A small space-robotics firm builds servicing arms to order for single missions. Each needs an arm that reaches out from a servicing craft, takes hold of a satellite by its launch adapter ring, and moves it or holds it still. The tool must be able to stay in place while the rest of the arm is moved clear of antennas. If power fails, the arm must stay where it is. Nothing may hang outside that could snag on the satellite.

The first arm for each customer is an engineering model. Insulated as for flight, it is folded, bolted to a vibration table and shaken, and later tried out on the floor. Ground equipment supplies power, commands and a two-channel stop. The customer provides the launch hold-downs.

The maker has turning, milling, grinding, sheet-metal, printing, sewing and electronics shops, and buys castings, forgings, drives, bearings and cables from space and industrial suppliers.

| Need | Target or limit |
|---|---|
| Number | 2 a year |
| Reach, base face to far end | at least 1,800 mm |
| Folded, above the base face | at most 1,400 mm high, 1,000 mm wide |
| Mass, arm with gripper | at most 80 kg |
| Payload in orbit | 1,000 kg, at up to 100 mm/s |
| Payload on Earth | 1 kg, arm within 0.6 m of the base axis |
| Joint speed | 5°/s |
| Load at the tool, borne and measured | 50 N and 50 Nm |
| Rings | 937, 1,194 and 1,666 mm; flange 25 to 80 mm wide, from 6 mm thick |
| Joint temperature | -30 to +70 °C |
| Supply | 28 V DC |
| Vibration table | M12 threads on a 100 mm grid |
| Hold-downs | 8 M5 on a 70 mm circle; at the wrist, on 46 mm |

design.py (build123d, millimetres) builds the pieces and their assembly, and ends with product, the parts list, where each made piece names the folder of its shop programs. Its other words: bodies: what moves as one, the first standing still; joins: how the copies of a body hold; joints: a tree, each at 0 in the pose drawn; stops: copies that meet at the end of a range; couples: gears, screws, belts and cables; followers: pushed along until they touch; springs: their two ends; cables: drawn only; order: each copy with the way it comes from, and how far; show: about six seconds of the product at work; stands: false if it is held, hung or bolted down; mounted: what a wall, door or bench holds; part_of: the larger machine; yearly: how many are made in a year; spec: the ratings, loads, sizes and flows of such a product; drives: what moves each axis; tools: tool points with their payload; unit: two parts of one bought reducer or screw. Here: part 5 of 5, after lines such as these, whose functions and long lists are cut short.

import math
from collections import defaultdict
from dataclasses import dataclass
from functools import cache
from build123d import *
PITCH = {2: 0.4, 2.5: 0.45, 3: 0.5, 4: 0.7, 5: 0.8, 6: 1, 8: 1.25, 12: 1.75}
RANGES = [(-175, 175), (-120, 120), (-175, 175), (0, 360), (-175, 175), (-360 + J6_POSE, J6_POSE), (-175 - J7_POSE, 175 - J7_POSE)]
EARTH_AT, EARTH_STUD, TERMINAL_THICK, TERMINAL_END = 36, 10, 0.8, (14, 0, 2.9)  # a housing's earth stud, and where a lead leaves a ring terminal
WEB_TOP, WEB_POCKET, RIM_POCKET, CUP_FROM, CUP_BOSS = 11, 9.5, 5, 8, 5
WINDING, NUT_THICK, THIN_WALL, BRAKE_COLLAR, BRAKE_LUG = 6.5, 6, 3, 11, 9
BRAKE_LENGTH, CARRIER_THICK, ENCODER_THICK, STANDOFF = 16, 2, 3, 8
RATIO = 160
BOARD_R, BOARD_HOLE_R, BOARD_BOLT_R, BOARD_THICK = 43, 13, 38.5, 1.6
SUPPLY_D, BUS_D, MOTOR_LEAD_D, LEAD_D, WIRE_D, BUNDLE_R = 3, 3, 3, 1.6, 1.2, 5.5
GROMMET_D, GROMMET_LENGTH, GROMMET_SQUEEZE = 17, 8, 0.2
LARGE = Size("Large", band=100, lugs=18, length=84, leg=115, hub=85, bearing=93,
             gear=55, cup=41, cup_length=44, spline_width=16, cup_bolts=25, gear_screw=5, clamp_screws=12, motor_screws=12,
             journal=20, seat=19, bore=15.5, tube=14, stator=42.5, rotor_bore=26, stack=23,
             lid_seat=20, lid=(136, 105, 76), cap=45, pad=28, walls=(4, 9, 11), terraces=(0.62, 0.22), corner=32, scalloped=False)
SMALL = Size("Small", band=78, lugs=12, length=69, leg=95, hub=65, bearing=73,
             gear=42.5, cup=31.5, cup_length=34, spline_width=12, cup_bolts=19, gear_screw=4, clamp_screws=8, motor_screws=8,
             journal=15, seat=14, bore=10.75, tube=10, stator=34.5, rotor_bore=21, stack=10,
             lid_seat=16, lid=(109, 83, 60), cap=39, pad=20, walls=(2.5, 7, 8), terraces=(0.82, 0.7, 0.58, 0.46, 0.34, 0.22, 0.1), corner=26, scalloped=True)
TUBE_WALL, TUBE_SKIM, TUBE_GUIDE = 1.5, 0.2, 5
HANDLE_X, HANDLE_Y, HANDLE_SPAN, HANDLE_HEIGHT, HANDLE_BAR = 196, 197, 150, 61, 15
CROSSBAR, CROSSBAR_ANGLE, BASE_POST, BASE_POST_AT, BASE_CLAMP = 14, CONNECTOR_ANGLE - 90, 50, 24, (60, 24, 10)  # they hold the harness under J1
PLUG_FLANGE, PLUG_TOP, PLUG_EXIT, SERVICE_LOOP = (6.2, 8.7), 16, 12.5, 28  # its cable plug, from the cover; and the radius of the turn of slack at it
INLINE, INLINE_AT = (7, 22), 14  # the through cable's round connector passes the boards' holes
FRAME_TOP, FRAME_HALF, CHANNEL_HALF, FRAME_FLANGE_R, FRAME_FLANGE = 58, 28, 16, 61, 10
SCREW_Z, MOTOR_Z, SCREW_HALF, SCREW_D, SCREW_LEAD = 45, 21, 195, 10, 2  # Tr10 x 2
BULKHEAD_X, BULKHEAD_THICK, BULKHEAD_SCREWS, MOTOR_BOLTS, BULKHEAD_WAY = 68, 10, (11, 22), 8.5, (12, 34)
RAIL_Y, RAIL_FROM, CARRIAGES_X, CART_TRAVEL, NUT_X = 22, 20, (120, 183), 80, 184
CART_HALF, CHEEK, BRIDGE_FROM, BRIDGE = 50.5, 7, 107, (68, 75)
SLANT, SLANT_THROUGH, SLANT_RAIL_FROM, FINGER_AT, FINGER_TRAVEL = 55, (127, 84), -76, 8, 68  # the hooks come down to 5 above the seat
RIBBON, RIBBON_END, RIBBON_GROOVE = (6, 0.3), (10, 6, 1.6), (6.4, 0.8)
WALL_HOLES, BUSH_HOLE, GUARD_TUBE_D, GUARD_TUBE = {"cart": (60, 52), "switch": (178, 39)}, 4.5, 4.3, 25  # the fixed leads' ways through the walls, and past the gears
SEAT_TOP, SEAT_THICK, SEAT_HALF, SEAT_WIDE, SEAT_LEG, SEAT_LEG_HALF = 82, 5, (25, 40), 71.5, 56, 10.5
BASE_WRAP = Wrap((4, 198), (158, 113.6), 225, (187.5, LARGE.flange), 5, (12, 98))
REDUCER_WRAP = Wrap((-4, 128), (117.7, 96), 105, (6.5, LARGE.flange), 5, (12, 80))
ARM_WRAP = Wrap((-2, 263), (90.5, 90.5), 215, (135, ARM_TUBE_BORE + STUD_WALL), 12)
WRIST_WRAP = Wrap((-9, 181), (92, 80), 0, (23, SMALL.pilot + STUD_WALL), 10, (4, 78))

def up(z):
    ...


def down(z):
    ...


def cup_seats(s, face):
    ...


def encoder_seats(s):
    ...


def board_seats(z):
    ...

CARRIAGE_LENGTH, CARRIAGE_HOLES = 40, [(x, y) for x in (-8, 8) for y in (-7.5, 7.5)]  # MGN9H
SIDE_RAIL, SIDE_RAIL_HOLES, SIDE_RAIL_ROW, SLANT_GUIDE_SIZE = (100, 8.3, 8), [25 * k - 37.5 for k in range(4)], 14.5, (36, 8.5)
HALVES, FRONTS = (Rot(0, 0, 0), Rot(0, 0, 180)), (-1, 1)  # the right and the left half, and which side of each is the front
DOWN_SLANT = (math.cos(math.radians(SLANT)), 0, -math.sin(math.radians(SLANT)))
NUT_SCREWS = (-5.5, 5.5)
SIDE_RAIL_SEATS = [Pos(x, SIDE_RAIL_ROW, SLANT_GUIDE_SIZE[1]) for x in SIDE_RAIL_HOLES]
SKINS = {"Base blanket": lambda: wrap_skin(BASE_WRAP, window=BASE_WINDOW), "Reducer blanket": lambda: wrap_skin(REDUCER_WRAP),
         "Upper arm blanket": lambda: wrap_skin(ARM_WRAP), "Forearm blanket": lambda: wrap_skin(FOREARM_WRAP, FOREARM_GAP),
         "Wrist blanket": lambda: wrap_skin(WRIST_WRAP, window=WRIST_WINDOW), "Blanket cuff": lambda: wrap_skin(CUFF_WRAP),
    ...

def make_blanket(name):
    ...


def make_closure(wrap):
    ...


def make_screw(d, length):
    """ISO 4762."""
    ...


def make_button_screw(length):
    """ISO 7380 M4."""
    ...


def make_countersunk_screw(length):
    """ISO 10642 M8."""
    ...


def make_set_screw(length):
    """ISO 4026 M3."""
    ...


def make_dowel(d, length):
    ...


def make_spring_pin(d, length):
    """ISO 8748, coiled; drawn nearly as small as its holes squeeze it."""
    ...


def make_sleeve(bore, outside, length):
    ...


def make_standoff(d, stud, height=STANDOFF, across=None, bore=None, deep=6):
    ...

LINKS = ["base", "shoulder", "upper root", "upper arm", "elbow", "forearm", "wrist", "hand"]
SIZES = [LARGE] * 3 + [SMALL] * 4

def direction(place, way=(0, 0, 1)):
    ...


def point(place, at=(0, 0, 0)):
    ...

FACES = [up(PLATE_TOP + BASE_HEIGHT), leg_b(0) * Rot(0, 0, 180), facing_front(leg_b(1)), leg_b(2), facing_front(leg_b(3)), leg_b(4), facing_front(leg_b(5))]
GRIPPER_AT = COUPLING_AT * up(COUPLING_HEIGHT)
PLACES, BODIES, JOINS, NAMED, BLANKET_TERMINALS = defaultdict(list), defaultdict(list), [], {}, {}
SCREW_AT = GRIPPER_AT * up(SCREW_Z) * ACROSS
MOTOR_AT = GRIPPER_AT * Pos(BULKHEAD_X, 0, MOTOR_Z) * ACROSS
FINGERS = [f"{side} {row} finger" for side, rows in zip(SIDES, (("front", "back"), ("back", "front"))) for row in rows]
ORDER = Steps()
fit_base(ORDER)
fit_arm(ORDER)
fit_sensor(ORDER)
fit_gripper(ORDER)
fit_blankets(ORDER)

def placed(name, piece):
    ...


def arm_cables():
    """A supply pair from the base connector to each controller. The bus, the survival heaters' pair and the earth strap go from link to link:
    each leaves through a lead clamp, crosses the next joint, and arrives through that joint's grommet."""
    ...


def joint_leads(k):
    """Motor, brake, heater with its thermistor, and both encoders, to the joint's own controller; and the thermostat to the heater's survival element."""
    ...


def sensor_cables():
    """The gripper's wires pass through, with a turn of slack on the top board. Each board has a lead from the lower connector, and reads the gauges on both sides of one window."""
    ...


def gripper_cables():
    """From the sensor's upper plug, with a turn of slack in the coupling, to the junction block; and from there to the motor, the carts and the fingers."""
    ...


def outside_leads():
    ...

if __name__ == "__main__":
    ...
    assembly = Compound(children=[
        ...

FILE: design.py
        *placed("Large blanket cap", make_blanket("Large blanket cap")),  # Large blanket cap
        *placed("Small blanket side", make_blanket("Small blanket side")),  # Small blanket side
        *placed("Small blanket window side", make_blanket("Small blanket window side")),  # Small blanket window side
        *placed("Small blanket wrist side", make_blanket("Small blanket wrist side")),  # Small blanket wrist side
        *placed("Small blanket cap", make_blanket("Small blanket cap")),  # Small blanket cap
        *placed("Base closure", make_closure(BASE_WRAP)),  # Base closure
        *placed("Reducer closure", make_closure(REDUCER_WRAP)),  # Reducer closure
        *placed("Upper arm closure", make_closure(ARM_WRAP)),  # Upper arm closure
        *placed("Wrist closure", make_closure(WRIST_WRAP)),  # Wrist closure
        *placed("Blanket spacer 5", make_sleeve(4.3, 8, 5)),  # Blanket spacer 5
        *placed("Blanket spacer 10", make_sleeve(4.3, 8, 10)),  # Blanket spacer 10
        *placed("Blanket spacer 12", make_sleeve(4.3, 8, 12)),  # Blanket spacer 12
        *placed("Blanket stud M4x8", make_button_screw(8)),  # Blanket stud M4x8
        *placed("Blanket stud M4x16", make_button_screw(16)),  # Blanket stud M4x16
        *placed("Blanket stud M4x18", make_button_screw(18)),  # Blanket stud M4x18
        *placed("Blanket stud M4x20", make_button_screw(20)),  # Blanket stud M4x20
        *placed("Washer M12", make_sleeve(13, 24, 2.5)),  # Washer M12
        *placed("Table screw M12x35", make_screw(12, 35)),  # Table screw M12x35
        *placed("Screw M2x5", make_screw(2, 5)),  # Screw M2x5
        *placed("Screw M2x10", make_screw(2, 10)),  # Screw M2x10
        *placed("Screw M2.5x6", make_screw(2.5, 6)),  # Screw M2.5x6
        *placed("Screw M3x6", make_screw(3, 6)),  # Screw M3x6
        *placed("Screw M3x8", make_screw(3, 8)),  # Screw M3x8
        *placed("Screw M3x10", make_screw(3, 10)),  # Screw M3x10
        *placed("Screw M3x12", make_screw(3, 12)),  # Screw M3x12
        *placed("Screw M3x16", make_screw(3, 16)),  # Screw M3x16
        *placed("Screw M3x20", make_screw(3, 20)),  # Screw M3x20
        *placed("Screw M4x6", make_screw(4, 6)),  # Screw M4x6
        *placed("Screw M4x10", make_screw(4, 10)),  # Screw M4x10
        *placed("Screw M4x12", make_screw(4, 12)),  # Screw M4x12
        *placed("Screw M4x16", make_screw(4, 16)),  # Screw M4x16
        *placed("Screw M4x20", make_screw(4, 20)),  # Screw M4x20
        *placed("Screw M5x12", make_screw(5, 12)),  # Screw M5x12
        *placed("Screw M5x16", make_screw(5, 16)),  # Screw M5x16
        *placed("Screw M5x20", make_screw(5, 20)),  # Screw M5x20
        *placed("Screw M5x25", make_screw(5, 25)),  # Screw M5x25
        *placed("Screw M8x25", make_screw(8, 25)),  # Screw M8x25
        *placed("Handle screw M8x35", make_countersunk_screw(35)),  # Handle screw M8x35
        *placed("Set screw M3x4", make_set_screw(4)),  # Set screw M3x4
        *placed("Set screw M3x6", make_set_screw(6)),  # Set screw M3x6
        *placed("Pin 3x14", make_dowel(3, 14)),  # Pin 3x14
        *placed("Pin 3x16", make_dowel(3, 16)),  # Pin 3x16
        *placed("Pin 3x20", make_dowel(3, 20)),  # Pin 3x20
        *placed("Pin 4x12", make_dowel(4, 12)),  # Pin 4x12
        *placed("Pin 6x12", make_dowel(6, 12)),  # Pin 6x12
        *placed("Pin 6x24", make_dowel(6, 24)),  # Pin 6x24
        *placed("Spring pin 4x12", make_spring_pin(4, 12)),  # Spring pin 4x12
        *placed("Spring pin 5x12", make_spring_pin(5, 12)),  # Spring pin 5x12
        *placed("Standoff M3x10", make_standoff(3, 10)),  # Standoff M3x10
        *placed("Sensor post M2.5x5", make_standoff(2.5, 5)),  # Sensor post M2.5x5
    ])

# ================================================================ the product

ALLOY, PLAIN_ALLOY, STAINLESS = "aluminium 7075-T6", "aluminium 6061-T6", "stainless steel 303"
BEARING_STEEL = "stainless steel 420"  # expands like the guides
TITANIUM = "titanium grade 2"


def made(names, material, finish="aluminium"):
    return {name: {"folder": name.lower().replace(" ", "_"), "material": material, "finish": finish} for name in names}


def bought(name, grams, material="steel", finish="steel", threads=()):
    return {"bought": name, "grams": grams, "material": material, "finish": finish} | ({"threads": list(threads)} if threads else {})


def thread(d, seats, depth, male=False, pitch=None):
    return [{"male": male, "d": d, "pitch": pitch or PITCH[d], "from": point(seat), "to": point(seat, (0, 0, -depth))} for seat in seats]


BRAKE = "enclosed spring-applied brake {} Nm, 28 V 8 W"


def joint_pieces(s, gear, motor, brake, grams):
    """Bought and made pieces of one joint size."""
    gear, motor, brake = f"strain wave gear component set, size {gear}, {RATIO}:1, large bore, tapped boss, Oldham hub", f"frameless brushless motor {motor}", BRAKE.format(brake)
    encoder = lambda d: f"absolute ring encoder {2 * d:g}, 20 bit, 5 V"
    nut = thread(2 * s.thread, [up(NUT_THICK)], NUT_THICK, pitch=1)
    counting = encoder(BOARD_R) + ", with non-volatile turn counter"  # tells the two ends of a full turn of the joint apart at power-up
    units = {"flexspline": (gear, "steel", "steel", thread(s.gear_screw, cup_seats(s, down(CUP_FROM)), CUP_BOSS)),
             "circular spline": (gear,), "wave generator": (gear,), "stator": (motor, "steel", "copper"), "rotor": (motor,),
             "brake": (brake, "steel", "blackened steel", thread(3, board_seats(s.carrier_at), 7)), "brake disc": (brake,),
             "output encoder": (encoder(s.track[1]), "FR4", "green plastic", thread(3, encoder_seats(s), 12)), "output encoder ring": (encoder(s.track[1]), "aluminium", "aluminium"),
             "input encoder": (counting, "FR4", "green plastic"), "input encoder ring": (counting, "FR4", "green plastic"),
             "heater": ("polyimide foil heater 28 V 10 W, working and survival element, with thermistor and thermal cut-out", "polyimide", "#c8781e plastic"),
             "lock nut": (f"slotted lock nut M{2 * s.thread:g}x1", "steel", "steel", nut)}
    for pair, (bore, outside, width) in (("output", s.output_bearing), ("input", s.input_bearing)):
        units |= {f"{pair} bearing {side} ring": (f"thin-section angular contact ball bearing {2 * bore}x{2 * outside}x{width}, stainless" + ", shielded" * (pair == "input"),) for side in ("inner", "outer")}
    pieces = {name: bought(unit[0], g, *unit[1:]) for (name, unit), g in zip(units.items(), grams)}
    pieces = {f"{s.name} {name}": piece for name, piece in pieces.items()}
    for names, material, finish in ((("motor housing", "elbow"), ALLOY, "aluminium"), (("lid", "cable tube", "gear shield"), PLAIN_ALLOY, "aluminium"),
                                    (("output shaft", "retainer", "housing", "output inner spacer", "output outer spacer", "input shaft", "output clamp", "input clamp"), TITANIUM, "titanium"),
                                    (("input inner spacer", "input outer spacer"), STAINLESS, "stainless steel")):
        pieces |= made([f"{s.name} {name}" for name in names], material, finish)
    pieces[f"{s.name} input shaft"]["threads"] = thread(2 * s.thread, [up(s.gear_from - 1)], NUT_THICK, True, 1)
    return pieces


LEAD_SCREW, GEAR_MOTOR = "lead screw Tr10x2, right and left hand, with two nuts", "brushless gear motor 22 mm, 28 V 30 W, planetary 53:1, with encoder"
GUIDE, SLANT_GUIDE = "miniature linear guide MGN9H, stainless", "crossed roller linear guide, size 3, high-load type with rollers of 4, centre rail 125 and two side rails 100, stainless"
PIECES = {
    **made(["Test plate"], PLAIN_ALLOY, "#74787a anodised"),
    **made(["Base ring", "Base cone", "Reducer", "Arm tube", "Forearm", "Wrist cone", "Wrist neck", "Sensor body", "Sensor cover", "Tool coupling",
            "Gripper frame", "Bulkhead", "Cart", "Finger", "Finger mirrored", "Seat", "Seat bracket"], ALLOY),
    **made(["Board carrier", "Finger cover", "Right keel cover", "Left keel cover", "Slope cover"], "aluminium 5052-H32"),
    **made(["Guide carrier"], BEARING_STEEL, "stainless steel"),
    **made(["Hook"], STAINLESS, "#8a8070 stainless steel"),
    **made(["Pinion"], STAINLESS, "stainless steel"),
    **made(["Screw gear"], "phosphor bronze", "bronze"),
    **made(["Finger spring"], "stainless spring steel 301", "stainless steel"),
    **made(["Controller", "Sensor board"], "FR4", "green plastic"),
    **made(SKINS, "fabric", "#e6e5e2 fabric"),
    **joint_pieces(LARGE, 32, "85x23, 1.05 Nm/A, 6.1 ohm, 28 V 3 A", 2.5, (190, 430, 330, 470, 140, 480, 60, 45, 50, 20, 10, 3, 30, 90, 120, 13, 18)),
    **joint_pieces(SMALL, 25, "70x10, 0.45 Nm/A, 6.5 ohm, 28 V 3.3 A", 1.2, (90, 200, 160, 190, 60, 320, 35, 35, 35, 20, 10, 3, 20, 70, 90, 11, 15)),
    "Tool roll brake": bought(BRAKE.format(0.6), 320, "steel", "blackened steel", thread(3, board_seats(SMALL.carrier_at), 7)),
    "Tool roll brake disc": bought(BRAKE.format(0.6), 35),
    "Thermostat": bought("sealed bimetal thermostat 28 V 3 A with loop-through tags, closes at -10 C, opens at 0 C", 3),
    "Lead clamp": bought(f"silicone-cushioned clamp for three cables of {BUS_D} mm", 2, finish="stainless steel"),
    "Base post": bought(f"hexagon standoff M4x{BASE_POST}, male and female", 21, threads=thread(4, [up(0)], 8, True) + thread(4, [up(BASE_POST)], 8)),
    **made(["Base clamp"], PLAIN_ALLOY),
    **made(["Large harness bracket", "Small harness bracket"], "acetal (POM)", "black plastic"),
    "Handle": bought("bow handle 150, aluminium", 120, "aluminium", "aluminium", thread(8, [Pos(side * HANDLE_SPAN / 2, 0) * down(0) for side in (-1, 1)], 17)),
    "Base connector": bought("D-sub 25 panel plug, 7.5 A a pin", 14),
    "Base jackpost": bought("D-sub jackpost 4-40 UNC with M3 stud", 1, threads=thread(3, [up(0)], 6, True)),
    "Sensor jackpost": bought("Micro-D jackpost M2, male and female", 0.3, threads=thread(2, [up(0)], 4, True) + thread(2, [up(PLUG_FLANGE[0] - 1.5)], 3.7)),
    "Earth stud": bought(f"hexagon standoff M4x{EARTH_STUD}, male and female", 3, threads=thread(4, [up(0)], 4.5, True) + thread(4, [up(EARTH_STUD)], 6)),
    "Ring terminal": bought("insulated ring terminal M4", 0.6, "copper", "red plastic"),
    "Test plug": bought("D-sub 9 cable plug", 9, "PBT", "#c99a1c plastic"),
    "Sensor connector": bought("Micro-D 25 panel socket, 3 A a pin", 4),
    "Sensor plug": bought("Micro-D 25 cable plug, potted, side exit, 3 A a pin", 6),
    "In-line connector": bought(f"circular nano connector, 28-way, 1 A a pin, {INLINE[0]} across, plug and socket", 3),
    "Lead screw": bought(LEAD_SCREW, 198),
    **{f"{hand} nut": bought(LEAD_SCREW, 64, "bronze", "bronze", thread(4, [Pos(x, 0, BRIDGE[0] - SCREW_Z) for x in NUT_SCREWS], 11)) for hand in ("Right-hand", "Left-hand")},
    **{f"Screw bearing {side} ring": bought("angular contact ball bearing 71800, 10x19x5, stainless", 3) for side in ("inner", "outer")},
    "Set collar": bought("set collar 10 with nose and pin hole, stainless", 13),
    "Gear motor": bought(GEAR_MOTOR, 160, "steel", "blackened steel", thread(2, [Pos(0, side * MOTOR_BOLTS) for side in (-1, 1)], 5)),
    "Gear motor shaft": bought(GEAR_MOTOR, 10),
    "Cart rail": bought(GUIDE, 69), "Cart carriage": bought(GUIDE, 26, threads=thread(3, [Pos(*p, 10) for p in CARRIAGE_HOLES], 4)),
    "Finger rail": bought(SLANT_GUIDE, 105), "Finger carriage": bought(SLANT_GUIDE, 50, threads=thread(4, SIDE_RAIL_SEATS, SIDE_RAIL[2])),
    "Limit switch": bought("subminiature lever switch 30 V 0.1 A", 1, "PBT", "black plastic"),
    "Optical sensor": bought("infrared reflective sensor 5 V", 1, "PBT", "black plastic"),
    "Strain gauge": bought("foil strain gauge, two full bridges of 350 ohm", 0.1, "polyimide", "#c8781e plastic"),
    **{f"{s.name} harness bush": bought(f"split silicone cable bush for a {2 * (s.tube - TUBE_WALL):g} mm hole", 1, "silicone", "black rubber") for s in (LARGE, SMALL)},
    "Harness grommet": bought(f"split silicone grommet {GROMMET_D}x{GROMMET_LENGTH} for eleven cables of {SUPPLY_D} mm", 1.5, "silicone", "black rubber"),
    **{f"Pin {d}x{length}": bought(f"hardened dowel pin ISO 8734, {d} m6 x {length}", grams)
       for d, length, grams in ((3, 14, 0.8), (3, 16, 0.9), (3, 20, 1.1), (4, 12, 1.2), (6, 12, 2.6), (6, 24, 5.3))},
    **{f"Spring pin {d}x12": bought(f"coiled spring pin ISO 8748, heavy duty, {d} x 12, stainless", grams) for d, grams in ((4, 1), (5, 1.6))},
    "Lead bush": bought("PTFE cable bush 3x5.5x5", 0.2, "PTFE", "white plastic"),
    "Cable bush": bought("PTFE cable bush 3x4.5x12", 0.2, "PTFE", "white plastic"),
    "Guard tube": bought(f"PEEK tube 3x{GUARD_TUBE_D}x{GUARD_TUBE}", 0.3, "PEEK", "#b9a98c plastic"),
    "Junction block": bought("24-way junction block", 5, "PEEK", "#e4e0cf plastic"),
    "Lead clip": bought(f"bonded cable clip for a lead of {LEAD_D} mm", 0.1, "PEEK", "#b9a98c plastic"),
    "Ribbon end": bought(f"stiffened end of a polyimide flat flex lead, {RIBBON[0]} wide, 9 tracks, for rolling bends", 0.2, "polyimide", "#c8781e plastic"),
    "Cart plug": bought("9-way junction block with mounting ear", 5, "PEEK", "#e4e0cf plastic"),
    **{f"{name} anchor": bought(f"spring anchor post M3, {name.lower()} length", 1, threads=thread(3, [up(0)], 5, True)) for name in ("Finger", "Bracket")},
    **{name: bought("hook-and-loop tape 11 wide", 3, "fabric", "black fabric") for name in PLACES if name.endswith("closure")},
    **{name: bought(f"PEEK spacer 4.3x8x{name.split()[-1]}", 1, "PEEK", "#b9a98c plastic") for name in PLACES if name.startswith("Blanket spacer")},
    **{name: bought(f"hexagon standoff M{d}x{STANDOFF}, male and female", 1, threads=thread(d, [up(0)], stud, True) + thread(d, [up(STANDOFF)], 6))
       for name, d, stud in (("Standoff M3x10", 3, 10), ("Sensor post M2.5x5", 2.5, 5))},
    # The stainless screws, and the black ones of the lugs, are of A286, 1100 MPa. All screws, set screws and lock nuts go in with thread locker.
    **{name: {"bought": f"{standard} {name.split()[-1]}", "finish": finish} for name in PLACES
       for kind, standard, finish in (("Screw M", "ISO4762", "blackened steel" if name.endswith(("M8x25", "M5x12")) else "stainless steel"), ("Table screw", "ISO4762", "blackened steel"),
                                      ("Handle screw", "ISO10642", "blackened steel"), ("Blanket stud", "ISO7380", "stainless steel"),
                                      ("Set screw", "ISO4026", "stainless steel"), ("Washer", "ISO7089", "blackened steel")) if name.startswith(kind)},
}
PIECES["Table screw M12x35"]["hosted"] = True

# At 160:1 and 75%, 2.95 A give the repeatable torque in the large joint and 3.26 A in the small one, up to 2 degrees a second; 28 V reach 5 degrees a second with the continuous torque.
# That is limited by the gear in the large joint, and by the motor's 0.74 Nm in the small one. The brakes hold 400 and 192 Nm.
# J7 bears no weight, and its brake has lighter springs: it holds 96 Nm, and with the gear's friction slips at 128 Nm at most, under the sensor's overload of 150 Nm.
TORQUES = {LARGE: (216, 372), SMALL: (88, 176)}
TOOL_ROLL_PEAK = 108  # J7's controller holds it to 2 A, which is 144 Nm at most, even with no loss in the gear
# On each cart; twice as much if one jaw meets the ring alone, which the screw's bearings (2 kN), its cross pins and the bulkheads' screws take.
# At 250 N a finger's wedge gives 87 N: less 16 N for its springs and 20 N for the dry film's friction of 0.15, it pulls the ring down with 51 N.
# The tool point is rated for 50 N and 50 Nm. A finger's guide bears 200 Nm, and each of a cart's four blocks, 63 apart, 4 kN.
# J7's 144 Nm at most put 105 Nm and 2.2 kN on them, and its slipping brake 93 Nm and 2 kN. 50 Nm about the ring's tangent put 142 Nm and 2.9 kN on them with the narrowest ring.
GRIP_FORCES = (250, 300)
AXES = [f"J{k + 1}" for k in range(7)]
DEGREES_PER_MM = 360 / SCREW_LEAD


def hinge(name, on, moves, frame):
    return {"name": name, "type": "hinge", "on": on, "moves": moves, "at": point(frame), "axis": direction(frame)}


def slide(name, on, moves, frame, at, heading, travel):
    return {"name": name, "type": "slide", "on": on, "moves": moves, "at": point(frame, at), "axis": direction(frame, heading), "range": [0, travel]}


CARTS = {"grip": "right cart", "left jaw": "left cart"}

product = {
    "name": "Satellite servicing arm",
    "yearly": 2,
    "pieces": PIECES,
    "bodies": dict(BODIES),
    "joins": JOINS,
    "joints": [hinge(name, LINKS[k], LINKS[k + 1], FACES[k]) | {"range": list(RANGES[k])} for k, name in enumerate(AXES)]
              + [hinge(f"{name} rotor", LINKS[k + 1], f"{name} rotor", FACES[k]) for k, name in enumerate(AXES)]
              + [hinge("lead screw", "hand", "lead screw", SCREW_AT), hinge("pinion", "hand", "pinion", MOTOR_AT)]
              + [slide(name, "hand", body, GRIPPER_AT * half, (sum(CARRIAGES_X) / 2, 0, FRAME_TOP), (-1, 0, 0), CART_TRAVEL) for (name, body), half in zip(CARTS.items(), HALVES)]
              + [slide(name, NAMED[name]["on"], name, NAMED[name]["frame"], (SLANT_THROUGH[0], NAMED[name]["side"] * CART_HALF, SLANT_THROUGH[1]), DOWN_SLANT, FINGER_TRAVEL)
                 for name in FINGERS],
    "stops": [{"joint": name, "at": at, "between": pair}
              for name, body, travel in [(*cart, CART_TRAVEL) for cart in CARTS.items()] + [(name, name, FINGER_TRAVEL) for name in FINGERS]
              for at, pair in zip((0, travel), NAMED[body]["stops"])],
    "couples": [{"follows": f"{name} rotor", "drive": name, "ratio": RATIO, "between": [NAMED[k]["generator"], NAMED[k]["cup"]], "unit": True} for k, name in enumerate(AXES)]
               + [{"follows": "lead screw", "drive": "grip", "ratio": DEGREES_PER_MM, "between": [NAMED["grip"]["screw"], NAMED["grip"]["nuts"][0]], "unit": True},
                  {"follows": "left jaw", "drive": "lead screw", "ratio": 1 / DEGREES_PER_MM, "between": [NAMED["grip"]["nuts"][1], NAMED["grip"]["screw"]], "unit": True},
                  {"follows": "pinion", "drive": "lead screw", "ratio": -1, "between": NAMED["grip"]["gears"]}],
    "followers": [{"joint": name, "between": [NAMED[name]["hook"], "Seat-1"], "toward": -1} for name in FINGERS],  # with no ring, the hooks close on the seat
    "springs": [spring for name in FINGERS for spring in NAMED[name]["springs"]],
    "drives": [{"joint": name, "by": NAMED[k]["motor"], "rated": TORQUES[SIZES[k]][0], "peak": TOOL_ROLL_PEAK if k == 6 else TORQUES[SIZES[k]][1], "speed": 5, "brake": True} for k, name in enumerate(AXES)]
              + [{"joint": "grip", "by": NAMED["grip"]["motor"], "rated": GRIP_FORCES[0], "peak": GRIP_FORCES[1], "speed": 5}],
    "tools": [{"on": "Seat-1", "at": point(GRIPPER_AT, (0, 0, SEAT_TOP)), "payload_kg": 1}],  # on Earth, within a radius of 0.6 m; 1,000 kg in orbit
    # Supply: 28 V from the ground equipment at the base connector, one pair of 0.5 mm2 to each of the eight controllers (white), limited there to 4 A.
    # It ends in a latched Micro-Fit plug, 5 A a contact. Each controller makes its own 5 V, 0.5 A, for encoders, sensors and bus, and 3.3 V for its logic.
    # Its bridge drives the motor (3 x 0.35 mm2, red, Micro-Fit socket "motor"); the three drivers share one shunt, and so chop at 3.3 A; the current loop holds a large joint to 2.95 A, and J7 to 2 A.
    # Two switches drive the brake (0.3 A) and the heater (0.4 A), red leads; the heater's thermistor has a black lead and an input of its own: socket "brake".
    # Each switch has a gate driver on the 5 V. Once the brake has lifted it is held at half voltage, 2 W; from 60 C the controller turns the torque down.
    # Survival heating: a second 28 V rail, 2.5 A, which the stop button doesn't cut. Its pair (orange) loops through each joint's thermostat, which switches
    # the heater's second element with no controller, and keeps a stopped or stowed joint above -10 C.
    # Earth (green): a lead of 0.5 mm2, as its contact takes, from the connector's 25th pin to the base, and a strap of 2.5 mm2 across each joint, 4 milliohms or so, between ring terminals on bare metal.
    # Sensor and gripper are bolted metal to metal; the ribbons' earth tracks, bared under their end screws, bond carts and fingers.
    # Input and output encoder: black leads, socket "encoders".
    # Both CAN buses and the 28 V run line go from controller to controller (blue). The buses end in 120 ohm at the ground equipment and on the eighth controller.
    # That one drives the gripper's motor (a solder bridge sets 1.1 A) and reads its encoder and thermistor, through the force sensor's two connectors.
    # It has an input for each finger's switch, one for each finger's pair of optical sensors, and one for the two carts' switches in series.
    # The force sensor's three boards take 5 V, 0.3 A, and one CAN bus from it; each samples four of the twelve bridges at once, 1,000 times a second.
    # The stop button is on the ground equipment. One channel cuts the drives' 28 V; the other drops the run line, which opens each brake's circuit
    # and stops each bridge, even while a falling load keeps the controller's rail alive.
    "cables": arm_cables() + [lead for k in range(7) for lead in joint_leads(k)] + sensor_cables() + gripper_cables() + outside_leads(),
    "order": ORDER,
    "show": [{"move": {"J7": 86}, "seconds": 0.8},
             {"move": {"J4": 100, "J6": -110, "J2": 20}, "seconds": 1.8},
             {"move": {"J1": -50, "J3": 30, "J5": 60, "J7": 0}, "seconds": 1.4},
             {"move": {"grip": CART_TRAVEL}, "seconds": 0.8},
             {"move": {"J1": 20, "J2": -10, "J4": 130, "J6": -150}, "seconds": 1.4}],
    "stands": False,
    "part_of": "vibration test table",
    "mounted": ["Test plate-1"] + [name for name in BODIES["base"] if name.startswith("Table screw")],
    "spec": {"grams": 114000, "volts": 28, "hot": {name: 40 for body in BODIES.values() for name in body if "heater" in name},
             "loads": [{"on": "Seat-1", "newtons": 50, "way": [0, 1, 0], "at": point(GRIPPER_AT, (0, 0, SEAT_TOP))},
                       {"joint": "J2", "newton_metres": TORQUES[LARGE][1]}, {"joint": "J4", "newton_metres": TORQUES[SMALL][1]}]},
}
